Kick-off: ball screw linear axis for the router's vertical slide

Our CNC router customers need a compact powered slide to raise and lower the spindle. We need about 20 a year. Motor, switches, cables and spindle carriage are supplied with the router.

**Work**
- Stroke 190 mm at 50 mm/s, carrying 5 kg, with cutting forces up to 300 N.
- Working thrust 500 N from our 1.2 N m, 200-step motor. A jam may put 2,100 N on the screw, either way.
- With the spindle's overhang, one corner of the carriage sees 370 N away from the bed and 300 N sideways together.
- One full motor step moves the carriage 0.03 mm at most. Axial play is 0.1 mm at most.

**Fit**
- The bed is a channel 115 mm wide and 20 mm deep, open at both ends. Above its lips, 150 mm of width is free.
- At most 400 mm long without coupling, 70 mm high from the bed, and 5 kg.
- The bed has eight tapped M5 holes: two patterns of 32 mm along by 30 mm across, 164 mm between centres.
- The motor needs its shaft at least 30 mm above the bed. Its coupling takes a 10 mm shaft, at least 12 mm long.
- A removable chip shield, 5 mm thick with a 14 mm hole for the screw, stands 1 mm in front of the slide's drive end.
- The existing nut bracket has M5 holes on a 38 mm circle. The carriage plate will be cut to suit.

**Surroundings and service**
- Wood dust and aluminium chips, no coolant.
- The screw must come out and go back without measuring instruments.

We have a general machine shop with sawing, sheet work, welding and printing. Outside firms do castings, extrusions, heat treatment, grinding and coating, and we buy from the usual machine-component dealers.

---

Positions along the axis (x) run from the plate's drive end. Heights are from the bed unless stated.

## What the router asks of the slide

Three load cases size the parts: 500 N of working thrust, 2,100 N in a jam, and 370 N of pull with 300 N sideways at one guide block. The motor can stall at 1.2 × 2π × 0.9 / 0.005 = 1,360 N with a 5 mm lead, so the jam figure covers it.

## Fitting screw and guides into a narrow channel

**1. Put the screw between the guides, at their height.** A screw above the guides would put a 40 mm nut over blocks that already reach 57 mm, against a limit of 70 mm. Side by side, the highest point is the nut's flange at 37 + 24 = 61 mm.

**2. Use 16 mm round shafts supported along their length.** Shafts held only at their ends would bend. With 350 N shared by two shafts (300 N of cutting, plus the 5 kg as if the slide lay flat), a 290 mm span sags about 0.13 mm, or five motor steps. Profiled rails are stiffer, but common 15 mm ones stand only 24 to 28 mm high. The carriage would need risers to reach the nut's level, and the seats would have to be flatter. The round-rail blocks top out 45 mm above the plate.

**3. Set the rails 86 mm apart.** The nut is 40 mm over its flats and a block is 45 mm wide. With the flats turned toward the blocks, 0.5 mm remains each side. The blocks span 131 mm and pass 4 mm above the channel's lips.

**4. Cut off the outer rail feet.** Full feet would make the base 2 × (43 + 20) = 126 mm wide, too much for the channel. Trimmed 8 mm outside each shaft centre, the plate is 102 mm wide.

**5. Keep each pair of blocks touching.** Spreading them by 60 mm would lower the tipping loads but lengthen the slide from 350 to 410 mm. The stroke is 305 − 25 − 90 = 190 mm. It starts 1 mm from the housing and ends 1 mm short of the stops, with the leading bushes 3 mm inside the shaft ends.

## Turning motor steps into thrust

**6. Choose a 16 × 5 ball screw.** The bracket's 38 mm circle suits a standard 16 mm nut, which leaves the lead open. A 10 mm lead moves 0.05 mm a step and fails; 5 mm gives 0.025 mm. At 50 mm/s it turns at 600 rpm. Torque for 500 N is 500 × 0.005 / (2π × 0.9) = 0.44 N m, against 1.2 N m.

**7. Hold the screw at one end.** On its 13.1 mm root diameter and 308 mm overhang, the first whirling speed is about 5,900 rpm. Buckling with the nut at the far end of the stroke needs π²EI / 4L² = 12.5 kN, taking L = 242 mm. A second bearing isn't needed for either. The far journal would take one, but it lies beyond the plate.

**8. Use a preloaded angular contact pair.** Ordinary radial bearings would add their clearance to the nut's play. The pair is 12 × 28 × 8 mm each, back to back. A lock nut at 10 N m clamps the inner rings with 10 / (0.2 × 0.012) = 4.2 kN, above the 2.1 kN jam load.

**9. Sink the lock nut into the housing.** A standard fixed support has its nut outside, where the chip shield stands. Ours lies flush in a recess 26 mm across and 7 mm deep. The price is a housing made in-house and a set screw reached only through the foot.

**10. Seal both sides of the bearings.** Each lip runs on a hardened collar. The blocks have end seals and the ball nut has wipers. An M6 plug closes the nut's grease port, which would let dust in if left open.

## Holding trimmed rails and a removable drive

**11. Pull each rail down under its shaft.** Four M5 screws come up through the plate into the web. With the corner load inward, one web screw alone would take (370 × 20 + 300 × 45) / 20 = 1.0 kN. An inner foot screw alone, 5 mm from the tipping edge, would take 4.2 kN. With the force outward, one web screw alone would take (370 × 8 + 300 × 45) / 8 = 2.1 kN. Three foot screws hold the inner side.

**12. Locate on dowels, hold with screws.** Each rail and the housing has two 5 mm dowels, one in a round hole and one in a slot. Two round holes would need spacings matched within about 0.01 mm; the housing slot allows 0.99 mm either way. With hole and slot at their largest, play turns the housing by up to (0.028 + 0.036) / 2 / 32 = 1.0 mrad, or 0.24 mm at the nut's flange at full stroke. That fits within the 0.5 mm side gap.

**13. Make the plate 12 mm aluminium.** It gives the M6 housing screws 9 mm of thread and sinks the web screw heads 2 mm inside the underside. The same plate in steel would add 2 kg and break the mass limit. With supports of 25 mm centre height, the screw sits at 37 mm, which clears the motor.

**14. Put a solid stop on each shaft's far end.** With only the router's switch there and that end down, carriage and spindle could fall off the rails. Each stop is a 36 mm steel disc on a 2 mm boss, 1 mm past the stroke. If the whole 2,100 N jam met one disc at its rim, its M6 screw would take 2,100 × (18 + 7) / 7 = 7.5 kN, against 8.3 kN of clamp. The two M5 screws under each shaft, at 5 N m, hold it by friction with 2 × 5 × 0.15 = 1.5 kN, above the motor's stall; both shafts together hold 3 kN, above the jam. One shaft alone would slip under the full jam. Before release, each needs four such screws, for 3 kN; the model has two.

## Making 20 a year

- Base plate, 6061-T6: milled, with top face and dowel seats cut in one set-up.
- Rail supports, 6063-T6: sawn from stock profile, trimmed, drilled, reamed, slotted and tapped. Twenty sets don't justify a special extrusion.
- Housing and cover, C45: milled and blackened. The bearing seat is bored from the finished foot.
- Collars, C45: turned, hardened and ground.
- Lock nut, C45: hexagon bar, with thread and bearing face cut in one chucking.
- Stop discs, C45: turned and blackened.
- Bought: screw with nut and finished ends, tapped shafts, four sealed open-bush blocks, matched bearings, two seals, dowels and screws.

There are no cables or hoses on the slide.

## Building it, and getting the screw out again

1. Press six dowels into the plate.
2. Screw the shafts to their supports from below, at 5 N m; these screws are hidden later.
3. Set the rails on their dowels. Fit the foot screws, then the web screws.
4. Press the seals into housing and cover. Fit the bearings and close the cover.
5. Screw the plug into the nut's grease port. Put the short collar, fixed support, long collar and lock nut on the screw. Hold the far journal in a collet, tighten to 10 N m, and fit the set screw through the foot.
6. Slide on the blocks, screw the stops to the shaft ends at 10 N m, and set the blocks' play while the middle is open.
7. Lower the drive onto its dowels and fit two M6 screws, tightened to 10 N m.
8. Turn the nut's flats toward the blocks, take out the plug to grease the nut, refit it, and check drag over the stroke.
9. Park nut and blocks between the mounting patterns and bolt the plate to the bed.

For service, take off the carriage, the coupling and the chip shield. Two screws then release the drive upward.

## Check against the brief

| Target | Verdict |
|---|---|
| 190 mm stroke | Met, 190 mm, with no reserve |
| 50 mm/s | Met by the screw, 600 rpm against whirling at 5,900; open for the motor, see the next row |
| 500 N from 1.2 N m | Met at low speed, 0.44 N m needed; the motor's torque at 600 rpm is to be tested |
| 5 kg and 300 N cutting | To be tested: shared evenly, 350 N is 88 N a block, rated 774 N, but the overhang loads one corner far more |
| 370 N pull with 300 N sideways | To be tested; open bushes carry less away from the rail, so their maker's rating in that direction must first be checked against √(370² + 300²) = 476 N |
| 2,100 N jam | Missed if one stop takes it all: its shaft slips at 1.5 kN and needs more screws. The rest is to be tested; foot friction is about 2.5 kN with dowels behind it, and the bearings' static rating is unconfirmed |
| Step 0.03 mm | Met, 0.025 mm |
| Play 0.1 mm | To be tested; 0.05 to 0.08 mm expected |
| Channel 115 × 20 mm | Met: plate 102 mm, blocks 24 mm up |
| Width 150, length 400, height 70 mm | Met: 131, 350 and 61 mm |
| 5 kg mass | Met by estimate, 4.2 kg |
| Bed holes | Met: two patterns of 32 × 30 mm, 164 mm between centres |
| Motor height 30 mm | Met, 37 mm |
| Coupling and shield | Met: 10 mm stub, 15 mm long; 12 mm thread in the 14 mm hole |
| Nut bracket | Holes met, 38 mm circle; its width is open: it must pass between blocks 86 − 45 = 41 mm apart, and the router's maker has yet to give it |
| Dust and chips | To be tested |
| Refit without instruments | Met by the dowels |
| 20 a year | Met with stock material and ordinary machining; outside firms harden and grind the collars |

Weak spots, all accepted but the first:
- Safe holding without power is missed. The screw can run back under the load and there is no brake, so the motor must hold it; if the power fails, the spindle can sink onto a hand. Before release, the motor must get a brake that closes without power; the model doesn't have one. Against weight and cutting force it must hold 350 × 0.005 / 2π = 0.28 N m, friction left out. The motor is the router's, so its maker still has to say which brake fits and how far the spindle sinks before it closes.
- The nut's flange stands 4 mm above the blocks, so the carriage needs a pocket.
- The nut's grease port lies under the carriage, which must come off for greasing.
- Only the housing's outer two screws are fitted. A jam toward the motor tips it over the plate's chamfered edge, 5.6 mm from those screws, with 2,100 × 25 / 5.6 = 9.4 kN, against 16.7 kN of clamp. The inner pair of holes is there if needed.
- The web screws can't be reached with the plate on the bed.

design.py (build123d, millimetres) builds the pieces and their assembly, and ends with product, the parts list, where each made piece names the folder of its shop programs. Its other words: bodies: what moves as one, the first standing still; joins: how the copies of a body hold; joints: a tree, each at 0 in the pose drawn; after: joints that move first; stops: copies that meet at the end of a range; couples: gears, screws, belts and cables; order: each copy with the way it comes from, and how far; show: about six seconds of the product at work; comes_out: pulls right out; part_of: the larger machine; carries: the load of its use; yearly: how many are made in a year; spec: the ratings, loads, sizes and flows of such a product; turn: leaves its place by turning; tools: tool points with their payload; unit: two parts of one bought reducer or screw. Part 1 of 2:

FILE: design.py
"""Ball screw linear axis: a 16 x 5 screw in one fixed support, between two supported 16 mm rails with four open blocks."""

import math

from build123d import *


# Metric threads: pitch, clearance hole, socket head, hexagon keys
PITCH = {3: 0.5, 4: 0.7, 5: 0.8, 6: 1}
CLEARANCE = {3: 3.4, 4: 4.5, 5: 5.5, 6: 6.6}
HEAD_D = {3: 5.5, 4: 7, 5: 8.5, 6: 10}
HEAD_KEY = {3: 2.5, 4: 3, 5: 4, 6: 5}
SET_KEY = {3: 1.5, 4: 2, 6: 3}
DRILL_POINT = 118
LEAD_IN = 0.3  # chamfer at the mouth of holes
SEAT_LEAD_IN = 0.5  # chamfer at the mouth of bearing, bush, seal and dowel seats

# Base plate; x runs from its drive end
PLATE_L, PLATE_W, PLATE_T = 310, 102, 12
PLATE_EDGE, PLATE_CORNER = 0.4, 1
AXIS_H = 25  # screw and guide shafts above the plate
MOUNT_X = (95, 259)  # two patterns, one under each end of the stroke, bolt the plate to the router's cross carriage
MOUNT_PITCH = (32, 30)
MOUNT_THREAD, MOUNT_SINK = 5, 11.2  # ISO 10642 M5
DOWEL_D, DOWEL_L = 5, 16  # ISO 2338 m6, pressed in flush with the underside
DOWEL_DRILL, DOWEL_PRESS = 4.8, 4.97  # reamed in the plate, 0.02 to 0.04 tight
DOWEL_SLIP = 5.02  # each rail and the housing stand on two dowels, which set them parallel
DOWEL_SLOT_L = 7  # the first dowel of each pair stands in a slot that points at the second, the second in a round hole

# Supported rails, SBR16; x runs from the rail's drive end, y from the shaft toward the screw
RAIL_L, RAIL_Y = 300, 43
RAIL_X = (PLATE_L - RAIL_L) / 2
SHAFT_D, SHAFT_CHAMFER = 16, 0.8  # h6, sold hardened, ground, chromed and tapped for the support
FOOT_W, FOOT_T = 20, 5
FOOT_TRIM = PLATE_W / 2 - RAIL_Y  # the outer foot is cut off flush with the plate
WEB_W, WEB_H = 9.25, 7.5
NECK_W, NECK_H = 4, 15
CHANNEL_MOUTH, CHANNEL_W, CHANNEL_H = 5.75, 4.75, 6  # room for the heads of the shaft screws
NOTCH_L, NOTCH_W, NOTCH_R = 23, 12, 3.5  # the inner foot gives way to the fixed housing
RAIL_PITCH = 150
RAIL_STATIONS = [(RAIL_L + side * RAIL_PITCH) / 2 for side in (-1, 1)]  # shaft screws and dowels
FOOT_HOLE_Y = 15
FOOT_SCREWS = [65, 150, 283]
FOOT_THREAD, FOOT_SCREW_L = 5, 16
WEB_PITCH, WEB_COUNT = 80, 4  # in place of the outer foot's screws, these draw the web down from below, in line with the shaft
WEB_SCREWS = [RAIL_L / 2 + (k - (WEB_COUNT - 1) / 2) * WEB_PITCH for k in range(WEB_COUNT)]
WEB_CBORE, WEB_CBORE_H = 9.5, 7  # in the plate's underside; the tips stay 2 under the shaft
SHAFT_THREAD, SHAFT_SCREW_L = 5, 20  # shaft and web screws, with a locking patch
SHAFT_TAPPED, SHAFT_DRILLED = 10.5, 12.5
SHAFT_CBORE, SHAFT_CBORE_H = 6, 2  # through the hard skin, so that the thread lies in the soft core

# Solid stops for the blocks, one on each shaft's far end
STOP_D, STOP_T, STOP_CHAMFER = 36, 5, 0.5
STOP_BOSS_D, STOP_BOSS_L = 14, 2  # keeps the disc 1 clear of the blocks at the end of the stroke
STOP_THREAD, STOP_SCREW_L = 6, 16
STOP_TAPPED, STOP_DRILLED = 12, 14.5  # in the shaft's end

# Guide blocks, SBR16UU, sold complete; origin in the middle of the bore
BLOCK_L, BLOCK_W, BLOCK_WAIST = 45, 45, 41.5
BLOCK_TOP, BLOCK_BOTTOM = 20, 13
BLOCK_LEDGE, BLOCK_SLOPE = 8, 4  # the full width reaches this far down, then slopes in over this height
BLOCK_CHAMFER = 0.8
RELIEF_W, RELIEF_H = 20, 1
BLOCK_PITCH, BLOCK_THREAD, BLOCK_SINK = (30, 32), 5, 6.4  # for the carriage
BLOCK_TAPPED, BLOCK_DRILLED = 10, 12.5
BUSH_SCREW, BUSH_SCREW_L, BUSH_SCREW_SINK = 4, 4, 5  # they set the bush's play and keep it from turning
CLIP_D, CLIP_BORE, CLIP_T, CLIP_GROOVE_W = 29.4, 25, 1.2, 1.3  # an open retaining ring at each end of the bush
FAR_BLOCKS, NEAR_BLOCKS = (85.5, 130.5), (88.5, 141)

# The block's open ball bush, LM16UU-OP
BUSH_D, BUSH_L, BUSH_OPEN = 28, 37, 80
BUSH_BORE = SHAFT_D + 0.04
BUSH_SEAL_D, BUSH_SEAL_W = 26, 2
BUSH_RING_SPAN, BUSH_RING_W, BUSH_RING_D = 26.5, 1.6, 27
SLEEVE_BORE, CAGE_BORE, RACE_W = 23, 17, 3
BUSH_BALL, LOOP_BALLS, LOOP_L, TRACK_PLAY = 2.38, 25, 25, 0.05
LOADED_R, RETURN_R = (BUSH_BORE + BUSH_BALL) / 2, 10.2
LOOPS = [(30, 56), (120, 94), (-30, -56), (-120, -94)]  # loaded and returning run, in degrees from the top

# Fixed support, to the outer sizes of a BK12, but dowelled and with its lock nut inside; x runs from its outer face
HOUSING_L, HOUSING_W, HOUSING_H = 25, 60, 43
SHOULDER_H, BOSS_W, HOUSING_CHAMFER = 32.5, 34, 0.8
HOUSING_PITCH, HOUSING_CBORE, HOUSING_CBORE_H = (13, 46), 10.8, 1.5
HOUSING_THREAD, HOUSING_SCREW_L = 6, 40  # the outer pair of holes has its screws
FACE_HOLE_D, FACE_HOLE_RISE = 5.5, 18
HOUSING_DOWEL_Y, HOUSING_DOWEL_REAMED, HOUSING_DOWEL_DRILLED = 16, 5, 6
HOUSING_SLOT_H, HOUSING_SLOT_OVER = HOUSING_DOWEL_REAMED, 0.02  # the dowel slot lies across the screw; its width may be this much over, never under
RECESS_D, RECESS_H = 26, 7  # takes the lock nut with an 18 deep socket on it
KEY_HOLE_D = CLEARANCE[3]  # from the foot to the lock nut's set screw
THROAT_D = 22.5  # of the shoulders that outer rings and seals bear on
COVER_W, COVER_T, COVER_CORNER = 34, 6.5, 2
COVER_GAP = 0.5  # the cover stands clear of the housing, so that its screws always clamp the outer rings
COVER_X = HOUSING_L + COVER_GAP
COVER_PITCH, COVER_THREAD, COVER_SCREW_L = 25, 3, 10
COVER_CBORE, COVER_CBORE_H, COVER_TAPPED, COVER_DRILLED = 6, 3.2, 7.5, 9.5

# The bearing stack: a matched pair 7001A DB in an H7 seat, two collars, a lock nut and two seals.
# The pair's inner rings are sold ground a few micrometres apart; the lock nut closes that gap, which sets the preload.
BEARING_BORE, BEARING_D, BEARING_W, BEARING_CHAMFER = 12, 28, 8, 0.3
INNER_RING_D, OUTER_RING_BORE, RELIEVED_BORE, RACEWAY_R, CONTACT_ANGLE = 17, 23, 24.4, 2.48, 30
BEARING_BALL, BEARING_BALLS, BEARING_CAGE_T, BEARING_CAGE_W = 4.76, 10, 1.2, 6
BEARING_PITCH_R = (BEARING_BORE + BEARING_D) / 4
SHOULDER_X = 31  # where the ball track begins
COLLAR_D, COLLAR_BORE, COLLAR_CHAMFER = 16, 12.03, 0.3
SHORT_COLLAR_L, LONG_COLLAR_L = 4, 5  # at the screw's shoulder and at the lock nut; each lip has 1.6 of ground rim or more to both sides
PAIR_X = SHOULDER_X - SHORT_COLLAR_L - BEARING_W  # between the two bearings
SEAT_X = PAIR_X - BEARING_W  # the housing's shoulder
PILOT_H = PAIR_X + BEARING_W - COVER_X  # the cover is centred on the end of the outer ring
SEAL_D, SEAL_W, SEAL_LEDGE = 24, 3, 1  # pressed into H8 seats, home against a ledge beside the bearing
SEAL_OVERSIZE = 0.2  # of the rubber rim, as in DIN 3760
SEAL_X = (SEAT_X - SEAL_LEDGE - SEAL_W, PAIR_X + BEARING_W + SEAL_LEDGE + SEAL_W)  # their air sides
HOUSING_SEAL_H, COVER_SEAL_H = SEAT_X - SEAL_LEDGE, COVER_T - PILOT_H - SEAL_LEDGE  # from the outer faces
LOCK_NUT_X = SEAT_X - LONG_COLLAR_L  # the face that bears
LOCK_NUT_AF, LOCK_NUT_L, LOCK_NUT_FACE_D, LOCK_NUT_BEVEL = 18, 6, 17.5, 30  # flush with the housing; 10 N m clamp the stack with 4 kN
LOCK_NUT_MOUTH = 12.6
LOCK_SCREW, LOCK_SCREW_L, LOCK_SOCKET_H = 3, 4, 1.2  # set screw, whose brass tip presses on the thread
LOCK_TIP_D, LOCK_TIP_L, LOCK_TIP_OUT = 1.4, 1.5, 0.7

# Ball screw, SFU1605-350, ends for BK12 and BF12; z runs from the shoulder of the fixed end
SCREW_D, LEAD, TRACK_L, SCREW_CHAMFER = 16, 5, 285, 0.5
BALL_D, BALL_CIRCLE, GROOVE_R = 3.175, 16.4, 1.65
JOURNAL_L, LOCK_THREAD_L, LOCK_PITCH = 39, 14, 1  # h6, its end M12 x 1
RUN_OUT_D, RUN_OUT_W = 10.6, 1.5
STUB_D, STUB_L = 10, 15  # h7, for a coupling
TAIL_D, TAIL_L = 10, 11
CIRCLIP_AT, CIRCLIP_W, CIRCLIP_D = 8, 1.15, 9.6  # for the 10 mm circlip of a BF12 support

# Ball nut, SFU1605-3; z runs from the flange's face, angles from the far side over the top
NUT_X = 36
NUT_D, NUT_L, NUT_BORE = 28, 42, 17.2
FLANGE_D, FLANGE_T, FLANGE_FLATS = 48, 10, 40
FLANGE_PCD, FLANGE_HOLE, FLANGE_ANGLES = 38, 5.5, (-45, 0, 45, 135, 180, 225)  # DIN 69051, for the nut's bracket
PORT_ANGLE, PORT_D, PORT_DEPTH, PORT_DUCT, PORT_PLUG_L = 157.5, 6, 6, 2, 5  # M6 grease port, closed with a set screw
WIPER_D, WIPER_BORE, WIPER_L = 21, 16.1, 4.5
WIPER_SCREW, FLANGE_SCREW_L, BARREL_SCREW_L = 3, 8, 3
WIPER_AT = (WIPER_L / 2, NUT_L - WIPER_L / 2)
DEFLECTOR_D, DEFLECTOR_SUNK = 11, 0.2
FIRST_DEFLECTOR_AT, FIRST_DEFLECTOR_ANGLE, CIRCUIT_STEP = 17, 70, 480
CIRCUITS = [(FIRST_DEFLECTOR_AT + k * LEAD * CIRCUIT_STEP / 360, FIRST_DEFLECTOR_ANGLE + k * CIRCUIT_STEP) for k in range(3)]
CIRCUIT_BALLS = 16
CROSS_ANGLE, LIFT_ANGLE, LIFT = 26, 36, 1.7  # the balls' way over the crest
CHANNEL_R, CHANNEL_ANGLE = 1.75, 54

AXIS_Z = PLATE_T + AXIS_H
LOW = (Align.CENTER, Align.CENTER, Align.MIN)
HIGH = (Align.CENTER, Align.CENTER, Align.MAX)


def grid(pitch, centre=(0, 0)):
    """The four corners of a rectangular hole pattern."""
    return [(centre[0] + i * pitch[0] / 2, centre[1] + j * pitch[1] / 2) for i, j in ((-1, -1), (1, -1), (1, 1), (-1, 1))]


def polar(radius, angle):
    return radius * math.cos(math.radians(angle)), radius * math.sin(math.radians(angle))


def both_sides(half):
    """A symmetric outline from its half."""
    return half + [(-y, z) for y, z in reversed(half)]


def point_length(d):
    return d / 2 / math.tan(math.radians(DRILL_POINT / 2))


def tap_drill(thread):
    return thread - PITCH[thread]


HOUSING_HOLES = grid(HOUSING_PITCH, (HOUSING_L / 2, 0))
HOUSING_DOWELS = [(HOUSING_L / 2, side * HOUSING_DOWEL_Y) for side in (-1, 1)]
KEY_HOLE = (LOCK_NUT_X - LOCK_NUT_L / 2, 0)
FACE_HOLES = grid((HOUSING_PITCH[1], FACE_HOLE_RISE), (0, AXIS_H - FACE_HOLE_RISE / 2))
COVER_HOLES = grid((COVER_PITCH, COVER_PITCH))
MOUNT_HOLES = [hole for x in MOUNT_X for hole in grid(MOUNT_PITCH, (x, 0))]
RAIL_HOLES = [(RAIL_X + x, side * (RAIL_Y - FOOT_HOLE_Y)) for side in (-1, 1) for x in FOOT_SCREWS]
WEB_HOLES = [(RAIL_X + x, side * RAIL_Y) for side in (-1, 1) for x in WEB_SCREWS]
RAIL_DOWELS = [(RAIL_X + x, side * (RAIL_Y - FOOT_HOLE_Y)) for side in (-1, 1) for x in RAIL_STATIONS]
DOWELS = [*RAIL_DOWELS, *HOUSING_DOWELS]
BLOCK_HOLES = grid(BLOCK_PITCH)
SUPPORT_HALF = [(CHANNEL_W, CHANNEL_H), (CHANNEL_MOUTH, 0), (FOOT_W, 0), (FOOT_W, FOOT_T), (WEB_W, FOOT_T), (WEB_W, WEB_H), (NECK_W, NECK_H), (NECK_W, AXIS_H - SHAFT_D / 4)]
BLOCK_HALF = [
    (RELIEF_W / 2, BLOCK_TOP - RELIEF_H),
    (RELIEF_W / 2, BLOCK_TOP),
    (BLOCK_W / 2 - BLOCK_CHAMFER, BLOCK_TOP),
    (BLOCK_W / 2, BLOCK_TOP - BLOCK_CHAMFER),
    (BLOCK_W / 2, BLOCK_TOP - BLOCK_LEDGE),
    (BLOCK_WAIST / 2, BLOCK_TOP - BLOCK_LEDGE - BLOCK_SLOPE),
    (BLOCK_WAIST / 2, BLOCK_CHAMFER - BLOCK_BOTTOM),
    (BLOCK_WAIST / 2 - BLOCK_CHAMFER, -BLOCK_BOTTOM),
    (BLOCK_BOTTOM * math.tan(math.radians(BUSH_OPEN / 2)), -BLOCK_BOTTOM),
]
HOUSING_HALF = [
    (HOUSING_W / 2 - HOUSING_CHAMFER, 0),
    (HOUSING_W / 2, HOUSING_CHAMFER),
    (HOUSING_W / 2, SHOULDER_H - HOUSING_CHAMFER),
    (HOUSING_W / 2 - HOUSING_CHAMFER, SHOULDER_H),
    (BOSS_W / 2, SHOULDER_H),
    (BOSS_W / 2, HOUSING_H - HOUSING_CHAMFER),
    (BOSS_W / 2 - HOUSING_CHAMFER, HOUSING_H),
]


def blind_hole(d, depth, drill_d, drilled, mouth):
    """The room of a tapped or reamed blind hole below z = 0: chamfer, full size, then the drill and its point."""
    with BuildPart() as hole:
        with BuildSketch(Plane.XZ):
            Polygon((0, 0), (0, -drilled - point_length(drill_d)), (drill_d / 2, -drilled), (drill_d / 2, -depth), (d / 2, -depth), (d / 2, (d - mouth) / 2), (mouth / 2, 0), align=None)
        revolve(axis=Axis.Z)
    return hole.part


def radial(at, angle, radius):
    """A place on a nut whose z points outward."""
    return Plane((*polar(radius, angle), at), x_dir=(0, 0, 1), z_dir=(*polar(1, angle), 0))


def circles(part, d):
    """The round edges of one diameter."""
    return part.edges().filter_by(GeomType.CIRCLE).filter_by(lambda edge: abs(2 * edge.radius - d) < 1e-4)


# Made pieces


def make_base_plate():
    with BuildPart() as plate:
        with BuildSketch():
            RectangleRounded(PLATE_L, PLATE_W, PLATE_CORNER, align=(Align.MIN, Align.CENTER))
        extrude(amount=PLATE_T)
        chamfer(plate.edges().filter_by(Plane.XY), PLATE_EDGE)
        for holes, d in ((HOUSING_HOLES, HOUSING_THREAD), (RAIL_HOLES, FOOT_THREAD), (DOWELS, DOWEL_PRESS)):
            with Locations(*[(x, y, PLATE_T) for x, y in holes]):
                CounterSinkHole(d / 2, d / 2 + LEAD_IN, counter_sink_angle=90)
        with Locations(*[(x, y, PLATE_T) for x, y in MOUNT_HOLES]):
            CounterSinkHole(CLEARANCE[MOUNT_THREAD] / 2, MOUNT_SINK / 2, counter_sink_angle=90)
        chamfer(plate.faces().sort_by(Axis.Z)[0].inner_wires().edges(), LEAD_IN)
        with Locations(*[Location((x, y, 0), (180, 0, 0)) for x, y in WEB_HOLES]):
            CounterBoreHole(CLEARANCE[SHAFT_THREAD] / 2, WEB_CBORE / 2, WEB_CBORE_H)
    return plate.part


def make_near_rail_support():
    with BuildPart() as support:
        with BuildSketch(Plane.YZ):
            Polygon(*both_sides(SUPPORT_HALF), align=None)
            with Locations((0, AXIS_H)):
                Circle(SHAFT_D / 2, mode=Mode.SUBTRACT)
        extrude(amount=RAIL_L)
        split(bisect_by=Plane.XZ.offset(FOOT_TRIM), keep=Keep.BOTTOM)
        with BuildSketch() as notch:
            with Locations((NOTCH_L, NOTCH_W)):
                Rectangle(2 * NOTCH_L, FOOT_W, align=(Align.MAX, Align.MIN))
            fillet(notch.vertices(), NOTCH_R)
        extrude(amount=FOOT_T, mode=Mode.SUBTRACT)
        with Locations(*[(x, 0, AXIS_H) for x in RAIL_STATIONS]):
            Hole(CLEARANCE[SHAFT_THREAD] / 2)
        with Locations(*[(x, 0, AXIS_H) for x in WEB_SCREWS]):
            Hole(SHAFT_THREAD / 2)
        with Locations(*[(x, FOOT_HOLE_Y, FOOT_T) for x in FOOT_SCREWS]):
            Hole(CLEARANCE[FOOT_THREAD] / 2)
        with BuildSketch():
            with Locations((RAIL_STATIONS[0], FOOT_HOLE_Y)):
                SlotOverall(DOWEL_SLOT_L, DOWEL_SLIP)
            with Locations((RAIL_STATIONS[1], FOOT_HOLE_Y)):
                Circle(DOWEL_SLIP / 2)
        extrude(amount=FOOT_T, mode=Mode.SUBTRACT)
        chamfer(support.edges(Select.LAST).filter_by(Plane.XY), SEAT_LEAD_IN)
    return support.part


def make_far_rail_support():
    with BuildPart() as support:
        mirror(make_near_rail_support(), about=Plane.XZ)
    return support.part


def make_fixed_housing():
    with BuildPart() as housing:
        with BuildSketch(Plane.YZ):
            Polygon(*both_sides(HOUSING_HALF), align=None)
        extrude(amount=HOUSING_L)
        inner_face = Plane((HOUSING_L, 0, AXIS_H), x_dir=(0, 1, 0), z_dir=(1, 0, 0))
        outer_face = Plane((0, 0, AXIS_H), x_dir=(0, 1, 0), z_dir=(-1, 0, 0))
        with Locations(inner_face):
            Hole(THROAT_D / 2)
            CounterSinkHole(BEARING_D / 2, BEARING_D / 2 + SEAT_LEAD_IN, depth=HOUSING_L - SEAT_X, counter_sink_angle=90)
        with Locations(outer_face):
            CounterSinkHole(RECESS_D / 2, RECESS_D / 2 + LEAD_IN, depth=RECESS_H, counter_sink_angle=90)
        with Locations(outer_face.offset(-RECESS_H)):
            CounterSinkHole(SEAL_D / 2, SEAL_D / 2 + LEAD_IN, depth=HOUSING_SEAL_H - RECESS_H, counter_sink_angle=90)
        with Locations(Location((*KEY_HOLE, 0), (180, 0, 0))):
            Hole(KEY_HOLE_D / 2, AXIS_H)
        hole = blind_hole(COVER_THREAD, COVER_TAPPED, tap_drill(COVER_THREAD), COVER_DRILLED, COVER_THREAD + 2 * LEAD_IN)
        with Locations(inner_face), Locations(*COVER_HOLES):
            add(hole, mode=Mode.SUBTRACT)
        with Locations(Plane.YZ), Locations(*FACE_HOLES):
            Hole(FACE_HOLE_D / 2)
        with Locations(*[(x, y, SHOULDER_H) for x, y in HOUSING_HOLES]):
            CounterBoreHole(CLEARANCE[HOUSING_THREAD] / 2, HOUSING_CBORE / 2, HOUSING_CBORE_H)
        hole = blind_hole(DOWEL_SLIP, HOUSING_DOWEL_REAMED, DOWEL_DRILL, HOUSING_DOWEL_DRILLED, DOWEL_SLIP + 2 * SEAT_LEAD_IN)
        with Locations(Location((*HOUSING_DOWELS[1], 0), (180, 0, 0))):
            add(hole, mode=Mode.SUBTRACT)
        with BuildSketch(), Locations(HOUSING_DOWELS[0]):
            SlotOverall(DOWEL_SLOT_L, DOWEL_SLIP, rotation=90)
        extrude(amount=HOUSING_SLOT_H, mode=Mode.SUBTRACT)
        chamfer(housing.edges(Select.LAST).group_by(Axis.Z)[0], SEAT_LEAD_IN)
    return housing.part


def make_bearing_cover():
    """Faces the housing at z = 0; the floor of its pilot bore clamps the outer rings."""
    with BuildPart() as cover:
        with BuildSketch() as outline:
            Rectangle(COVER_W, COVER_W)
            chamfer(outline.vertices(), COVER_CORNER)
        extrude(amount=COVER_T)
        chamfer(cover.edges().group_by(Axis.Z)[-1], LEAD_IN)
        with Locations(Rot(180, 0, 0)):
            Hole(BEARING_D / 2, PILOT_H)
        chamfer(circles(cover, BEARING_D).sort_by(Axis.Z)[0], LEAD_IN)
        with Locations((0, 0, COVER_T)):
            Hole(THROAT_D / 2)
            CounterSinkHole(SEAL_D / 2, SEAL_D / 2 + SEAT_LEAD_IN, depth=COVER_SEAL_H, counter_sink_angle=90)
            with Locations(*COVER_HOLES):
                CounterBoreHole(CLEARANCE[COVER_THREAD] / 2, COVER_CBORE / 2, COVER_CBORE_H)
    return cover.part


def ring(d, bore, length, edge):
    with BuildPart() as part:
        with BuildSketch():
            Circle(d / 2)
            Circle(bore / 2, mode=Mode.SUBTRACT)
        extrude(amount=length)
        chamfer(part.edges().filter_by(GeomType.CIRCLE), edge)
    return part.part


def make_long_collar():
    return ring(COLLAR_D, COLLAR_BORE, LONG_COLLAR_L, COLLAR_CHAMFER)


def make_short_collar():
    return ring(COLLAR_D, COLLAR_BORE, SHORT_COLLAR_L, COLLAR_CHAMFER)


def make_lock_nut():
    """M12 x 1. It bears at z = 0; its set screw enters the flat at +y."""
    bevel = LOCK_NUT_L / 2 / math.tan(math.radians(LOCK_NUT_BEVEL))
    with BuildPart() as nut:
        with BuildSketch():
            RegularPolygon(LOCK_NUT_AF / 2, 6, major_radius=False)
        extrude(amount=LOCK_NUT_L)
        with BuildSketch(Plane.XZ):
            Polygon((0, 0), (LOCK_NUT_FACE_D / 2, 0), (LOCK_NUT_FACE_D / 2 + bevel, LOCK_NUT_L / 2), (LOCK_NUT_FACE_D / 2, LOCK_NUT_L), (0, LOCK_NUT_L), align=None)
        revolve(axis=Axis.Z, mode=Mode.INTERSECT)
        with Locations(Pos(0, 0, LOCK_NUT_L), Rot(180, 0, 0)):
            CounterSinkHole(BEARING_BORE / 2, LOCK_NUT_MOUTH / 2, counter_sink_angle=90)
        with Locations(radial(LOCK_NUT_L / 2, 90, LOCK_NUT_AF / 2)):
            Hole(LOCK_SCREW / 2, LOCK_NUT_AF / 2)
    return nut.part


def make_stop_disc():
    """Its boss meets the guide shaft's end at z = 0."""
    with BuildPart() as disc:
        Cylinder(STOP_BOSS_D / 2, STOP_BOSS_L, align=LOW)
        with Locations((0, 0, STOP_BOSS_L)):
            Cylinder(STOP_D / 2, STOP_T, align=LOW)
        chamfer(circles(disc, STOP_D), STOP_CHAMFER)
        Hole(CLEARANCE[STOP_THREAD] / 2)
    return disc.part


# Bought: the ball screw with its nut


def ball_groove():
    """One right-hand turn of the ball groove, from z = 0 at +x."""
    with BuildPart() as groove:
        with BuildLine():
            Helix(LEAD, LEAD, BALL_CIRCLE / 2)
        with BuildSketch(Plane.XZ), Locations((BALL_CIRCLE / 2, 0)):
            Circle(GROOVE_R)
        sweep(is_frenet=True)
    return groove.part


def ball_path(angle):
    """A ball's centre at an angle from its deflector: along the groove, then up over the crest and one lead back."""
    across = math.sin(math.radians(90 * max(-1, min(1, angle / CROSS_ANGLE))))
    lift = LIFT * math.cos(math.radians(90 * min(1, abs(angle) / LIFT_ANGLE))) ** 2
    return (*polar(BALL_CIRCLE / 2 + lift, angle), LEAD * (angle / 360 - across / 2))


def groove_start(at, angle):
    """Where the groove of the circuit whose deflector sits there passes +x."""
    return at - LEAD * (angle + 180) / 360


def make_ball_screw():
    groove = ball_groove()
    with BuildPart() as screw:
        Cylinder(SCREW_D / 2, TRACK_L, align=LOW)
        chamfer(circles(screw, SCREW_D), SCREW_CHAMFER)
        with Locations(*[(0, 0, k * LEAD) for k in range(-1, TRACK_L // LEAD + 1)]):
            add(groove, mode=Mode.SUBTRACT)
        with BuildSketch(Plane.XZ) as drive_end:
            Rectangle(BEARING_BORE / 2, JOURNAL_L, align=(Align.MIN, Align.MAX))
            Rectangle(STUB_D / 2, JOURNAL_L + STUB_L, align=(Align.MIN, Align.MAX))
            corners = drive_end.vertices()
            chamfer([corners.group_by(Axis.X)[-1].sort_by(Axis.Y)[0], corners.group_by(Axis.Y)[0].sort_by(Axis.X)[-1]], SCREW_CHAMFER)
            with Locations((RUN_OUT_D / 2, LOCK_THREAD_L - JOURNAL_L)):
                Rectangle(SCREW_D, RUN_OUT_W, align=Align.MIN, mode=Mode.SUBTRACT)
        with BuildSketch(Plane.XZ.shift_origin((0, 0, TRACK_L))) as tail:
            Rectangle(TAIL_D / 2, TAIL_L, align=Align.MIN)
            chamfer(tail.vertices().group_by(Axis.Y)[-1].sort_by(Axis.X)[-1], SCREW_CHAMFER)
            with Locations((CIRCLIP_D / 2, CIRCLIP_AT)):
                Rectangle(SCREW_D, CIRCLIP_W, align=Align.MIN, mode=Mode.SUBTRACT)
        revolve(axis=Axis.Z)
    return screw.part


def make_ball_nut():
    groove = ball_groove()
    with BuildPart() as nut:
        with BuildSketch():
            Circle(FLANGE_D / 2)
            Rectangle(FLANGE_D + 1, FLANGE_FLATS, mode=Mode.INTERSECT)
        extrude(amount=FLANGE_T)
        chamfer(nut.edges().filter_by(Plane.XY), LEAD_IN)
        Cylinder(NUT_D / 2, NUT_L, align=LOW)
        chamfer(nut.edges().sort_by(Axis.Z)[-1], SCREW_CHAMFER)
        Hole(NUT_BORE / 2)
        first = groove_start(*CIRCUITS[0]) % LEAD
        with Locations(*[(0, 0, first + k * LEAD) for k in range(-1, NUT_L // LEAD)]):
            add(groove, mode=Mode.SUBTRACT)
        with Locations(*[(0, 0, at) for at in WIPER_AT]):
            Cylinder(WIPER_D / 2, WIPER_L, mode=Mode.SUBTRACT)
        with Locations(*[polar(FLANGE_PCD / 2, angle) for angle in FLANGE_ANGLES]):
            Hole(FLANGE_HOLE / 2)
        with Locations(*[radial(at, angle, 0) for at, angle in CIRCUITS]):
            Cylinder(DEFLECTOR_D / 2, NUT_D, align=LOW, mode=Mode.SUBTRACT)
        with Locations(*[radial(at, 90, 0) for at in WIPER_AT]):
            Cylinder(WIPER_SCREW / 2, FLANGE_D, align=LOW, mode=Mode.SUBTRACT)
        with Locations(radial(FLANGE_T / 2, PORT_ANGLE, FLANGE_D / 2)):
            CounterBoreHole(PORT_DUCT / 2, PORT_D / 2, PORT_DEPTH, depth=FLANGE_D / 2)
    return nut.part


def make_deflector():
    """Sits in the nut's wall at +x; its S-shaped channel closes one circuit."""
    with BuildPart() as deflector:
        with BuildSketch(Plane.YZ):
            Circle(DEFLECTOR_D / 2)
        extrude(amount=NUT_D)
        Cylinder(NUT_D / 2 - DEFLECTOR_SUNK, NUT_L, rotation=(0, 0, 180), mode=Mode.INTERSECT)
        Cylinder(NUT_BORE / 2, NUT_L, rotation=(0, 0, 180), mode=Mode.SUBTRACT)
        with BuildLine():
            way = Spline(*[ball_path(angle) for angle in range(-CHANNEL_ANGLE, CHANNEL_ANGLE + 1, 9)])
        with BuildSketch(Plane(way @ 0, x_dir=(way % 0).cross(Vector(0, 0, 1)), z_dir=way % 0)):
            Circle(CHANNEL_R)
        sweep(mode=Mode.SUBTRACT)
    return deflector.part


def make_ball_circuit():
    """The balls of one circuit, with its deflector at +x."""
    way = Edge.make_spline([Vector(ball_path(angle)) for angle in range(-180, 180, 4)], periodic=True)
    with BuildPart() as balls:
        with Locations(*[way @ (k / CIRCUIT_BALLS) for k in range(CIRCUIT_BALLS)]):
            Sphere(BALL_D / 2)
    return balls.part


def make_wiper():
    return ring(WIPER_D, WIPER_BORE, WIPER_L, LEAD_IN)


# Bought: the guide shaft and the housing of the guide block


def make_guide_shaft():
    with BuildPart() as shaft:
        with BuildSketch(Plane.YZ):
            Circle(SHAFT_D / 2)
        extrude(amount=RAIL_L)
        chamfer(circles(shaft, SHAFT_D), SHAFT_CHAMFER)
        hole = blind_hole(SHAFT_THREAD, SHAFT_TAPPED, tap_drill(SHAFT_THREAD), SHAFT_DRILLED, SHAFT_CBORE)
        with Locations(*[Location((x, 0, -SHAFT_D / 2), (180, 0, 0)) for x in RAIL_STATIONS]):
            Hole(SHAFT_CBORE / 2, SHAFT_CBORE_H)
            add(hole, mode=Mode.SUBTRACT)
        hole = blind_hole(STOP_THREAD, STOP_TAPPED, tap_drill(STOP_THREAD), STOP_DRILLED, STOP_THREAD + 2 * LEAD_IN)
        with Locations(Plane.YZ.offset(RAIL_L)):
            add(hole, mode=Mode.SUBTRACT)
    return shaft.part


def make_block_housing():
    with BuildPart() as block:
        with BuildSketch(Plane.YZ):
            Polygon((0, 0), *reversed(BLOCK_HALF), *[(-y, z) for y, z in BLOCK_HALF], align=None)
        extrude(amount=BLOCK_L / 2, both=True)
        with Locations(Plane.YZ.offset(BLOCK_L / 2), Plane.ZY.offset(BLOCK_L / 2)):
            CounterSinkHole(BUSH_D / 2, BUSH_D / 2 + SEAT_LEAD_IN, counter_sink_angle=90)
        with BuildSketch(Plane.YZ.offset(BUSH_L / 2), Plane.ZY.offset(BUSH_L / 2)):
            Circle(CLIP_D / 2)
        extrude(amount=CLIP_GROOVE_W, mode=Mode.SUBTRACT)
        hole = blind_hole(BLOCK_THREAD, BLOCK_TAPPED, tap_drill(BLOCK_THREAD), BLOCK_DRILLED, BLOCK_SINK)
        with Locations(*[(x, y, BLOCK_TOP) for x, y in BLOCK_HOLES]):
            add(hole, mode=Mode.SUBTRACT)
        with Locations(Plane.XY.offset(BLOCK_TOP - RELIEF_H), Plane.ZX.offset(BLOCK_WAIST / 2)):
            CounterSinkHole(BUSH_SCREW / 2, BUSH_SCREW_SINK / 2, depth=BUSH_D / 2, counter_sink_angle=90)
    return block.part


# Bought with the block: its open ball bush, along z about its middle, open toward -y


def bush_slot():
    with BuildSketch() as slot:
        Polygon((0, 0), polar(BUSH_D, -90 - BUSH_OPEN / 2), polar(BUSH_D, -90 + BUSH_OPEN / 2), align=None)
    return slot.sketch


def bush_races():
    """The four hardened lands that the loaded balls roll on."""
    with BuildSketch() as races:
        with Locations(*[Location((*polar(LOADED_R + BUSH_BALL / 2, 90 + loaded), 0), (0, 0, 90 + loaded)) for loaded, _ in LOOPS]):
            Rectangle(RACE_W, RACE_W, align=(Align.MIN, Align.CENTER))
    return races.sketch


def loop_place(loaded, returning):
    """The plane of a ball loop, with x along the shaft, and the distance between its two runs."""
    a, b = Vector(*polar(LOADED_R, 90 + loaded)), Vector(*polar(RETURN_R, 90 + returning))
    return Plane((a + b) / 2, x_dir=(0, 0, 1), z_dir=(b - a).cross(Vector(0, 0, 1))), (b - a).length


def loop_line():
    with BuildSketch() as loop:
        SlotCenterToCenter(LOOP_L, loop_place(*LOOPS[0])[1])
    return loop.wire()


def make_bush_sleeve():
    slot, races = bush_slot(), bush_races()
    with BuildPart() as sleeve:
        Cylinder(BUSH_D / 2, BUSH_L)
        chamfer(circles(sleeve, BUSH_D), LEAD_IN)
        with BuildSketch(*[Plane.XY.offset(side * (BUSH_RING_SPAN - BUSH_RING_W) / 2) for side in (-1, 1)]):
            Circle(BUSH_D)
            Circle(BUSH_RING_D / 2, mode=Mode.SUBTRACT)
        extrude(amount=BUSH_RING_W / 2, both=True, mode=Mode.SUBTRACT)
        with BuildSketch():
            Circle(SLEEVE_BORE / 2)
            add(races, mode=Mode.SUBTRACT)
            add(slot)
        extrude(amount=BUSH_L, both=True, mode=Mode.SUBTRACT)
        with Locations(*[(0, 0, side * BUSH_L / 2) for side in (-1, 1)]):
            Cylinder(BUSH_SEAL_D / 2, 2 * BUSH_SEAL_W, mode=Mode.SUBTRACT)
    return sleeve.part


def make_bush_cage():
    slot, races, line = bush_slot(), bush_races(), loop_line()
    with BuildPart() as track:
        with BuildSketch(Plane(line @ 0, z_dir=line % 0)):
            Circle(BUSH_BALL / 2 + TRACK_PLAY)
        sweep(path=line)
    with BuildPart() as cage:
        with BuildSketch():
            Circle(SLEEVE_BORE / 2)
            Circle(CAGE_BORE / 2, mode=Mode.SUBTRACT)
            add([races, slot], mode=Mode.SUBTRACT)
        extrude(amount=BUSH_L / 2 - BUSH_SEAL_W, both=True)
        with Locations(*[loop_place(*loop)[0] for loop in LOOPS]):
            add(track.part, mode=Mode.SUBTRACT)
    return cage.part


def make_bush_balls():
    """The balls of one loop."""
    line = loop_line()
    with BuildPart() as balls:
        with Locations(*[line @ (k / LOOP_BALLS) for k in range(LOOP_BALLS)]):
            Sphere(BUSH_BALL / 2)
    return balls.part


def make_bush_seal():
    slot = bush_slot()
    with BuildPart() as seal:
        with BuildSketch():
            Circle(BUSH_SEAL_D / 2)
            Circle(BUSH_BORE / 2, mode=Mode.SUBTRACT)
            add(slot, mode=Mode.SUBTRACT)
        extrude(amount=BUSH_SEAL_W / 2, both=True)
    return seal.part


def make_bush_clip():
    slot = bush_slot()
    with BuildPart() as clip:
        with BuildSketch():
            Circle(CLIP_D / 2)
            Circle(CLIP_BORE / 2, mode=Mode.SUBTRACT)
            add(slot, mode=Mode.SUBTRACT)
        extrude(amount=CLIP_T / 2, both=True)
    return clip.part


# Bought: bearings, seals and fasteners


def raceway(side):
    """The groove of the outer (1) or inner (-1) ring, which touches the balls at the contact angle."""
    out, along = polar(side * (RACEWAY_R - BEARING_BALL / 2), CONTACT_ANGLE)
    with BuildPart() as groove:
        with Locations((0, 0, BEARING_W / 2 + along)):
            Torus(BEARING_PITCH_R - out, RACEWAY_R)
    return groove.part


def make_bearing_inner_ring():
    with BuildPart() as inner:
        add(ring(INNER_RING_D, BEARING_BORE, BEARING_W, BEARING_CHAMFER))
        add(raceway(-1), mode=Mode.SUBTRACT)
    return inner.part


def make_bearing_balls():
    """In their cage."""
    with BuildPart() as balls:
        with Locations((0, 0, BEARING_W / 2)):
            Cylinder(BEARING_PITCH_R + BEARING_CAGE_T / 2, BEARING_CAGE_W)
            Cylinder(BEARING_PITCH_R - BEARING_CAGE_T / 2, BEARING_CAGE_W, mode=Mode.SUBTRACT)
            with PolarLocations(BEARING_PITCH_R, BEARING_BALLS, 180 / BEARING_BALLS):
                Sphere(BEARING_BALL / 2, rotation=(0, 90, 0))
    return balls.part


def make_bearing_outer_ring():
    """Its high shoulder lies at z = 0; the other side is relieved."""
    with BuildPart() as outer:
        add(ring(BEARING_D, OUTER_RING_BORE, BEARING_W, BEARING_CHAMFER))
        add(raceway(1), mode=Mode.SUBTRACT)
        with Locations((0, 0, BEARING_W / 2)):
            Cylinder(RELIEVED_BORE / 2, BEARING_W, align=LOW, mode=Mode.SUBTRACT)
    return outer.part


def make_shaft_seal():
    """Air side at z = 0; the section is given in parts of its height and width."""
    section = [(0.93, 0), (1, 0.1), (1, 0.9), (0.93, 1), (0.74, 1), (0.72, 0.28), (0.34, 0.28), (0.28, 0.45), (0.4, 0.62), (0.36, 0.92), (0.22, 0.92), (0, 0.7), (0.2, 0.28), (0.22, 0)]
    with BuildPart() as seal:
        with BuildSketch(Plane.XZ):
            Polygon(*[((COLLAR_D + a * (SEAL_D + SEAL_OVERSIZE - COLLAR_D)) / 2, b * SEAL_W) for a, b in section], align=None)
        revolve(axis=Axis.Z)
    return seal.part


def make_cap_screw(d, length):
    with BuildPart() as screw:
        Cylinder(HEAD_D[d] / 2, d, align=LOW)
        chamfer(screw.edges().sort_by(Axis.Z)[-1], d / 12)
        Cylinder(d / 2, length, align=HIGH)
        chamfer(screw.edges().sort_by(Axis.Z)[0], 0.12 * d)
        with BuildSketch(Plane.XY.offset(d)):
            RegularPolygon(HEAD_KEY[d] / 2, 6, major_radius=False)
        extrude(amount=-0.55 * d, mode=Mode.SUBTRACT)
    return screw.part


def make_set_screw(d, length):
    with BuildPart() as screw:
        Cylinder(d / 2, length, align=HIGH)
        chamfer(screw.edges().sort_by(Axis.Z)[0], 0.12 * d)
        with BuildSketch():
            RegularPolygon(SET_KEY[d] / 2, 6, major_radius=False)
        extrude(amount=-0.39 * min(length, 1.25 * d), mode=Mode.SUBTRACT)
    return screw.part


def make_lock_screw():
    """Its brass tip ends at z = 0."""
    with BuildPart() as screw:
        with Locations((0, 0, LOCK_TIP_OUT)):
            Cylinder(LOCK_SCREW / 2, LOCK_SCREW_L - LOCK_TIP_OUT, align=LOW)
        chamfer(circles(screw, LOCK_SCREW), LEAD_IN)
        Cylinder(LOCK_TIP_D / 2, LOCK_TIP_L, align=LOW, mode=Mode.SUBTRACT)
        with BuildSketch(Plane.XY.offset(LOCK_SCREW_L)):
            RegularPolygon(SET_KEY[LOCK_SCREW] / 2, 6, major_radius=False)
        extrude(amount=-LOCK_SOCKET_H, mode=Mode.SUBTRACT)
    return screw.part


def make_lock_screw_tip():
    with BuildPart() as tip:
        Cylinder(LOCK_TIP_D / 2, LOCK_TIP_L, align=LOW)
    return tip.part


def make_dowel():
    with BuildPart() as dowel:
        Cylinder(DOWEL_D / 2, DOWEL_L, align=LOW)
        chamfer(circles(dowel, DOWEL_D), DOWEL_D / 10)
    return dowel.part


def on_axis(x, way=1):
    """A place on the screw's axis, with z along it."""
    return Location(Plane((x, 0, AXIS_Z), x_dir=(0, 1, 0), z_dir=(way, 0, 0)))

RAIL_SIDES = (-1, 1)
BLOCKS = [(x, -RAIL_Y, AXIS_Z) for x in NEAR_BLOCKS] + [(x, RAIL_Y, AXIS_Z) for x in FAR_BLOCKS]

if __name__ == "__main__":
    shaft, block, dowel = make_guide_shaft(), make_block_housing(), make_dowel()
    sleeve, cage, loop, bush_seal, clip = make_bush_sleeve(), make_bush_cage(), make_bush_balls(), make_bush_seal(), make_bush_clip()
    inner_ring, bearing_balls, outer_ring, shaft_seal = make_bearing_inner_ring(), make_bearing_balls(), make_bearing_outer_ring(), make_shaft_seal()
    deflector, circuit, wiper = make_deflector(), make_ball_circuit(), make_wiper()
    shaft_screw, foot_screw = make_cap_screw(SHAFT_THREAD, SHAFT_SCREW_L), make_cap_screw(FOOT_THREAD, FOOT_SCREW_L)
    housing_screw, cover_screw = make_cap_screw(HOUSING_THREAD, HOUSING_SCREW_L), make_cap_screw(COVER_THREAD, COVER_SCREW_L)
    bush_screw = make_set_screw(BUSH_SCREW, BUSH_SCREW_L)
    stop_disc, stop_screw = make_stop_disc(), make_cap_screw(STOP_THREAD, STOP_SCREW_L)

    shaft_ends = [Location((RAIL_X + RAIL_L, side * RAIL_Y, AXIS_Z)) * Location(Plane.YZ) for side in RAIL_SIDES]
    bushes = [Location(at) * Location(Plane.YZ) for at in BLOCKS]
    bearings = [on_axis(PAIR_X, way) for way in (-1, 1)]  # back to back
    lock_screw = on_axis(LOCK_NUT_X, -1) * Location(radial(LOCK_NUT_L / 2, 90, BEARING_BORE / 2))  # over the key hole
    circuits = [on_axis(NUT_X + at) * Rot(0, 0, angle) for at, angle in CIRCUITS]
    screw_turn = 360 * (SHOULDER_X - NUT_X - groove_start(*CIRCUITS[0])) / LEAD  # brings its groove under the balls

    assembly = Compound(children=[
        Location((0, 0, 0)) * make_base_plate(),  # Base plate-1
        *[Location((x, y, 0)) * dowel for x, y in DOWELS],  # Dowel
        Location((RAIL_X, -RAIL_Y, PLATE_T)) * make_near_rail_support(),  # Near rail support-1
        Location((RAIL_X, RAIL_Y, PLATE_T)) * make_far_rail_support(),  # Far rail support-1
        *[Location((RAIL_X, side * RAIL_Y, AXIS_Z)) * shaft for side in RAIL_SIDES],  # Guide shaft
        *[place * stop_disc for place in shaft_ends],  # Stop disc
        *[place * Pos(0, 0, STOP_BOSS_L + STOP_T) * stop_screw for place in shaft_ends],  # Stop screw
        *[Location((RAIL_X + x, side * RAIL_Y, PLATE_T + CHANNEL_H), (180, 0, 0)) * shaft_screw for side in RAIL_SIDES for x in RAIL_STATIONS],  # Shaft screw
        *[Location((x, y, PLATE_T + FOOT_T)) * foot_screw for x, y in RAIL_HOLES],  # Foot screw
        *[Location((x, y, WEB_CBORE_H), (180, 0, 0)) * shaft_screw for x, y in WEB_HOLES],  # Web screw
        *[Location(at) * block for at in BLOCKS],  # Block housing
        *[place * sleeve for place in bushes],  # Bush sleeve
        *[place * cage for place in bushes],  # Bush cage
        *[place * Location(loop_place(*runs)[0]) * loop for place in bushes for runs in LOOPS],  # Bush balls
        *[place * Pos(0, 0, side * (BUSH_L - BUSH_SEAL_W) / 2) * bush_seal for place in bushes for side in (-1, 1)],  # Bush seal
        *[place * Pos(0, 0, side * (BUSH_L + CLIP_T) / 2) * clip for place in bushes for side in (-1, 1)],  # Bush clip
        *[Location(at) * Pos(0, 0, BUSH_D / 2 + BUSH_SCREW_L) * bush_screw for at in BLOCKS],  # Bush set screw
        *[Location(at) * Location(Plane.ZX.offset(BUSH_D / 2 + BUSH_SCREW_L)) * bush_screw for at in BLOCKS],  # Bush set screw
        Location((0, 0, PLATE_T)) * make_fixed_housing(),  # Fixed housing-1
        *[Location((x, y, PLATE_T + SHOULDER_H - HOUSING_CBORE_H)) * housing_screw for x, y in HOUSING_HOLES if x < HOUSING_L / 2],  # Housing screw
        on_axis(COVER_X) * make_bearing_cover(),  # Bearing cover-1
        *[on_axis(COVER_X + COVER_T - COVER_CBORE_H) * Pos(*at) * cover_screw for at in COVER_HOLES],  # Cover screw
        *[place * outer_ring for place in bearings],  # Bearing outer ring
        *[place * bearing_balls for place in bearings],  # Bearing balls
        *[place * inner_ring for place in bearings],  # Bearing inner ring
        *[on_axis(x, way) * shaft_seal for x, way in zip(SEAL_X, (1, -1))],  # Shaft seal
        on_axis(SHOULDER_X, -1) * make_short_collar(),  # Short collar-1
        on_axis(SEAT_X, -1) * make_long_collar(),  # Long collar-1
        on_axis(LOCK_NUT_X, -1) * make_lock_nut(),  # Lock nut-1
        lock_screw * make_lock_screw(),  # Lock screw-1
        lock_screw * make_lock_screw_tip(),  # Lock screw tip-1
        on_axis(SHOULDER_X) * Rot(0, 0, screw_turn) * make_ball_screw(),  # Ball screw-1
        on_axis(NUT_X) * make_ball_nut(),  # Ball nut-1
        *[place * deflector for place in circuits],  # Deflector
        *[place * circuit for place in circuits],  # Ball circuit
        *[on_axis(NUT_X + at - WIPER_L / 2) * wiper for at in WIPER_AT],  # Wiper
        on_axis(NUT_X) * Location(radial(WIPER_AT[0], 90, WIPER_D / 2 + FLANGE_SCREW_L)) * make_set_screw(WIPER_SCREW, FLANGE_SCREW_L),  # Long wiper screw-1
        on_axis(NUT_X) * Location(radial(WIPER_AT[1], 90, WIPER_D / 2 + BARREL_SCREW_L)) * make_set_screw(WIPER_SCREW, BARREL_SCREW_L),  # Short wiper screw-1
        on_axis(NUT_X) * Location(radial(FLANGE_T / 2, PORT_ANGLE, FLANGE_D / 2 - PORT_DEPTH + PORT_PLUG_L)) * make_set_screw(PORT_D, PORT_PLUG_L),  # Port plug-1
    ])


def copies(piece, first, last):
    return [f"{piece}-{k}" for k in range(first, last + 1)]


def guide_block(k):
    return [f"Block housing-{k}", f"Bush sleeve-{k}", f"Bush cage-{k}", *copies("Bush balls", 4 * k - 3, 4 * k), *copies("Bush seal", 2 * k - 1, 2 * k),
            *copies("Bush clip", 2 * k - 1, 2 * k), f"Bush set screw-{k}", f"Bush set screw-{k + 4}"]


def thread(male, d, pitch, start, end):
    return {"male": male, "d": d, "pitch": pitch, "from": start, "to": end}


SCREW_SET = "ball screw and nut SFU1605, 16 x 5, C7, 350 long, ends for BK12 and BF12, 3 circuits, 7.6 kN"
GUIDE_SHAFT = "linear shaft 16 h6 x 300 for an SBR16 support, hardened, ground, chromed, tapped M5 at 150, one end tapped M6"
GUIDE_BLOCK = "open linear ball bearing block SBR16UU, sealed, for a 16 shaft, 774 N"
BEARING = "angular contact ball bearing 7001A DB P5, matched pair, 30 degrees, light preload, each 12 x 28 x 8, 5.4 kN"
BRASS_TIPPED = "set screw with brass tip M3 x 4, socket 1.5"
LOCK = ["Lock screw-1", "Lock screw tip-1"]
NUT = ["Ball nut-1", *copies("Deflector", 1, 3), *copies("Ball circuit", 1, 3), *copies("Wiper", 1, 2), "Long wiper screw-1", "Short wiper screw-1"]
BLOCK_NAMES = ["near block 1", "near block 2", "far block 1", "far block 2"]
X_AXIS, UP, DOWN, BACK = [1, 0, 0], [0, 0, 1], [0, 0, -1], [-1, 0, 0]

NUT_BACK = COVER_X + COVER_T - NUT_X  # the flange meets the cover
NUT_OUT = SHOULDER_X + TRACK_L - LEAD - NUT_X - NUT_L  # one lead before the track's end
NUT_TURN = -90  # as it works: flats toward the blocks, 0.5 clear of each, and grease port up
BLOCK_BACK = [HOUSING_L + (k % 2 + 0.5) * BLOCK_L - x for k, (x, _, _) in enumerate(BLOCKS)]  # closed up against the housing
BLOCK_OFF = [RAIL_X + RAIL_L + BLOCK_L / 2 - x for x, _, _ in BLOCKS]  # off the rail's far end
BLOCK_OUT = [RAIL_X + RAIL_L + STOP_BOSS_L - (1.5 - k % 2) * BLOCK_L - x for k, (x, _, _) in enumerate(BLOCKS)]  # closed up against the stops
WORK_STROKE, WORK_SPEED = RAIL_X + RAIL_L - HOUSING_L - 2 * BLOCK_L, 50  # mm/s, at 600 rpm
END_GAP = 1  # the stroke starts this far from the housing, and ends with the leading bushes 3 inside the shafts' ends
WORK_START = HOUSING_L + END_GAP + BLOCK_L - NUT_X - NUT_L / 2  # the nut lies midway between the four blocks
PAYLOAD_KG, CUTTING_N, THRUST_N, RATED_THRUST_N = 5, 300, 500, 2100
PULL_OFF_N = 370  # on one block, from the cutting force on an overhung spindle


def screw_angle(travel):
    return -360 * travel / LEAD


def block_slide(k):
    """A block runs between the housing and the stop, once the nut is turned and the other block on its rail is out of its way."""
    clear = {BLOCK_NAMES[k - 1]: BLOCK_BACK[k - 1]} if k % 2 else {BLOCK_NAMES[k + 1]: BLOCK_OUT[k + 1]}
    return {"name": BLOCK_NAMES[k], "type": "slide", "on": "frame", "moves": BLOCK_NAMES[k], "at": BLOCKS[k], "axis": X_AXIS,
            "range": [BLOCK_BACK[k], BLOCK_OUT[k]], "after": {"nut.turn": NUT_TURN, **clear}}


def carried(stroke):
    """Screw and blocks as a carriage would hold them, this far into the stroke."""
    return {"screw": screw_angle(WORK_START + stroke), **{name: back + END_GAP + stroke for name, back in zip(BLOCK_NAMES, BLOCK_BACK)}}


product = {
    "name": "Ball screw linear axis",
    "yearly": 20,
    "part_of": "CNC router",
    "pieces": {
        "Base plate": {"folder": "base_plate", "material": "aluminium 6061-T6", "finish": "aluminium"},
        "Near rail support": {"folder": "near_rail_support", "material": "aluminium 6063-T6", "finish": "aluminium"},
        "Far rail support": {"folder": "far_rail_support", "material": "aluminium 6063-T6", "finish": "aluminium"},
        "Fixed housing": {"folder": "fixed_housing", "material": "steel C45", "finish": "blackened steel"},
        "Bearing cover": {"folder": "bearing_cover", "material": "steel C45", "finish": "blackened steel"},
        "Long collar": {"folder": "long_collar", "material": "steel C45", "finish": "blackened steel"},
        "Short collar": {"folder": "short_collar", "material": "steel C45", "finish": "blackened steel"},
        "Lock nut": {"folder": "lock_nut", "material": "steel C45", "finish": "blackened steel"},
        "Stop disc": {"folder": "stop_disc", "material": "steel C45", "finish": "blackened steel"},
        "Ball screw": {"bought": SCREW_SET, "material": "bearing steel", "finish": "bright steel", "grams": 420,
                       "threads": [thread(True, BEARING_BORE, LOCK_PITCH, [0, 0, -JOURNAL_L], [0, 0, LOCK_THREAD_L - JOURNAL_L])]},
        "Ball nut": {"bought": SCREW_SET, "material": "case-hardened steel", "finish": "grey steel", "grams": 165,
                     "threads": [*[thread(False, WIPER_SCREW, PITCH[WIPER_SCREW], [0, outside / 2, at], [0, WIPER_D / 2, at]) for at, outside in zip(WIPER_AT, (FLANGE_FLATS, NUT_D))],
                                 thread(False, PORT_D, PITCH[PORT_D], [*polar(FLANGE_D / 2, PORT_ANGLE), FLANGE_T / 2], [*polar(FLANGE_D / 2 - PORT_DEPTH, PORT_ANGLE), FLANGE_T / 2])]},
        "Deflector": {"bought": SCREW_SET, "material": "acetal (POM)", "finish": "#f0602a plastic", "grams": 0.6},
        "Ball circuit": {"bought": SCREW_SET, "material": "bearing steel", "finish": "bright steel", "grams": 2.1},
        "Wiper": {"bought": SCREW_SET, "material": "acetal (POM)", "finish": "white plastic", "grams": 0.9},
        "Long wiper screw": {"bought": SCREW_SET, "material": "steel", "finish": "black steel", "grams": 0.3,
                             "threads": [thread(True, WIPER_SCREW, PITCH[WIPER_SCREW], [0, 0, 0], [0, 0, -FLANGE_SCREW_L])]},
        "Short wiper screw": {"bought": SCREW_SET, "material": "steel", "finish": "black steel", "grams": 0.1,
                              "threads": [thread(True, WIPER_SCREW, PITCH[WIPER_SCREW], [0, 0, 0], [0, 0, -BARREL_SCREW_L])]},
        "Port plug": {"bought": "set screw M6 x 5, socket 3", "material": "steel", "finish": "black steel", "grams": 1,
                      "threads": [thread(True, PORT_D, PITCH[PORT_D], [0, 0, 0], [0, 0, -PORT_PLUG_L])]},
        "Guide shaft": {"bought": GUIDE_SHAFT, "material": "hardened shaft steel", "finish": "chrome", "grams": 466,
                        "threads": [*[thread(False, SHAFT_THREAD, PITCH[SHAFT_THREAD], [x, 0, SHAFT_CBORE_H - SHAFT_D / 2], [x, 0, SHAFT_TAPPED - SHAFT_D / 2]) for x in RAIL_STATIONS],
                                    thread(False, STOP_THREAD, PITCH[STOP_THREAD], [RAIL_L, 0, 0], [RAIL_L - STOP_TAPPED, 0, 0])]},
        "Block housing": {"bought": GUIDE_BLOCK, "material": "aluminium 6063-T6", "finish": "anodised aluminium", "grams": 89,
                          "threads": [*[thread(False, BLOCK_THREAD, PITCH[BLOCK_THREAD], [x, y, BLOCK_TOP], [x, y, BLOCK_TOP - BLOCK_TAPPED]) for x, y in BLOCK_HOLES],
                                      thread(False, BUSH_SCREW, PITCH[BUSH_SCREW], [0, 0, BLOCK_TOP - RELIEF_H], [0, 0, BUSH_D / 2]),
                                      thread(False, BUSH_SCREW, PITCH[BUSH_SCREW], [0, BLOCK_WAIST / 2, 0], [0, BUSH_D / 2, 0])]},
        "Bush sleeve": {"bought": GUIDE_BLOCK, "material": "bearing steel", "finish": "ground steel", "grams": 42},
        "Bush cage": {"bought": GUIDE_BLOCK, "material": "acetal (POM)", "finish": "black plastic", "grams": 5},
        "Bush balls": {"bought": GUIDE_BLOCK, "material": "bearing steel", "finish": "bright steel", "grams": 1.5},
        "Bush seal": {"bought": GUIDE_BLOCK, "material": "rubber NBR", "finish": "black rubber", "grams": 1},
        "Bush clip": {"bought": GUIDE_BLOCK, "material": "spring steel", "finish": "black steel", "grams": 1.4},
        "Bush set screw": {"bought": GUIDE_BLOCK, "material": "steel", "finish": "black steel", "grams": 0.3,
                           "threads": [thread(True, BUSH_SCREW, PITCH[BUSH_SCREW], [0, 0, 0], [0, 0, -BUSH_SCREW_L])]},
        "Bearing outer ring": {"bought": BEARING, "material": "bearing steel", "finish": "ground steel", "grams": 11},
        "Bearing balls": {"bought": BEARING, "material": "bearing steel", "finish": "bright steel", "grams": 4.6},
        "Bearing inner ring": {"bought": BEARING, "material": "bearing steel", "finish": "ground steel", "grams": 6.4},
        "Shaft seal": {"bought": "rotary shaft seal 16 x 24 x 3, single lip, nbr", "material": "rubber", "finish": "black rubber", "grams": 1.5},
        "Lock screw": {"bought": BRASS_TIPPED, "material": "steel, 45H", "finish": "black steel", "grams": 0.12,
                       "threads": [thread(True, LOCK_SCREW, PITCH[LOCK_SCREW], [0, 0, LOCK_TIP_OUT], [0, 0, LOCK_SCREW_L])]},
        "Lock screw tip": {"bought": BRASS_TIPPED, "material": "brass", "finish": "brass", "grams": 0.02},
        "Dowel": {"bought": f"ISO2338 {DOWEL_D}x{DOWEL_L}"},
        "Shaft screw": {"bought": f"ISO4762 M{SHAFT_THREAD}x{SHAFT_SCREW_L}", "finish": "black steel"},
        "Web screw": {"bought": f"ISO4762 M{SHAFT_THREAD}x{SHAFT_SCREW_L}", "finish": "black steel"},
        "Foot screw": {"bought": f"ISO4762 M{FOOT_THREAD}x{FOOT_SCREW_L}", "finish": "stainless steel"},
        "Housing screw": {"bought": f"ISO4762 M{HOUSING_THREAD}x{HOUSING_SCREW_L}", "finish": "black steel"},
        "Cover screw": {"bought": f"ISO4762 M{COVER_THREAD}x{COVER_SCREW_L}", "finish": "black steel"},
        "Stop screw": {"bought": f"ISO4762 M{STOP_THREAD}x{STOP_SCREW_L}", "finish": "black steel"},
    },
    "bodies": {
        "frame": ["Base plate-1"],
        "screw": ["Ball screw-1", "Long collar-1", "Short collar-1", "Lock nut-1", *LOCK, *copies("Bearing inner ring", 1, 2), *copies("Bearing balls", 1, 2)],
        "nut": [*NUT, "Port plug-1"],
        **{name: guide_block(k) for k, name in enumerate(BLOCK_NAMES, 1)},
    },
    "joins": [
        *[[dowel, "Base plate-1", "press"] for dowel in copies("Dowel", 1, len(DOWELS))],
        ["Shaft seal-1", "Fixed housing-1", "press"],
        ["Shaft seal-2", "Bearing cover-1", "press"],
    ],
    "joints": [
        {"name": "screw", "type": "hinge", "on": "frame", "moves": "screw", "at": [PAIR_X, 0, AXIS_Z], "axis": X_AXIS, "range": [screw_angle(NUT_OUT), screw_angle(NUT_BACK)],
         "after": {"nut.turn": NUT_TURN}},
        # The nut is turned by hand until its flats face the blocks; the router's carriage then keeps it so, and has a pocket for the 4 that its flange stands above the blocks.
        {"name": "nut", "type": "turn-slide", "on": "frame", "moves": "nut", "at": [NUT_X, 0, AXIS_Z], "axis": X_AXIS,
         "range": {"slide": [NUT_BACK, NUT_OUT], "turn": [NUT_TURN, 0]}, "comes_out": True},
        *[block_slide(k) for k in range(len(BLOCKS))],
    ],
    "stops": [
        {"joint": "nut.slide", "at": NUT_BACK, "between": ["Ball nut-1", "Bearing cover-1"]},
        *[{"joint": BLOCK_NAMES[k], "at": BLOCK_BACK[k], "between": [f"Block housing-{k + 1}", "Fixed housing-1"]} for k in (0, 2)],
        *[{"joint": BLOCK_NAMES[k], "at": BLOCK_OUT[k], "between": [f"Block housing-{k + 1}", f"Stop disc-{(k + 1) // 2}"]} for k in (1, 3)],
    ],
    # A bare axis: the motor, limit switches and cables are the router's, and so is the carriage that ties the nut to the blocks.
    # The screw doesn't lock itself and has no brake: upright, the router's motor holds the load.
    "couples": [{"follows": "nut.slide", "drive": "screw", "ratio": -LEAD / 360, "between": ["Ball nut-1", "Ball screw-1"], "unit": True}],
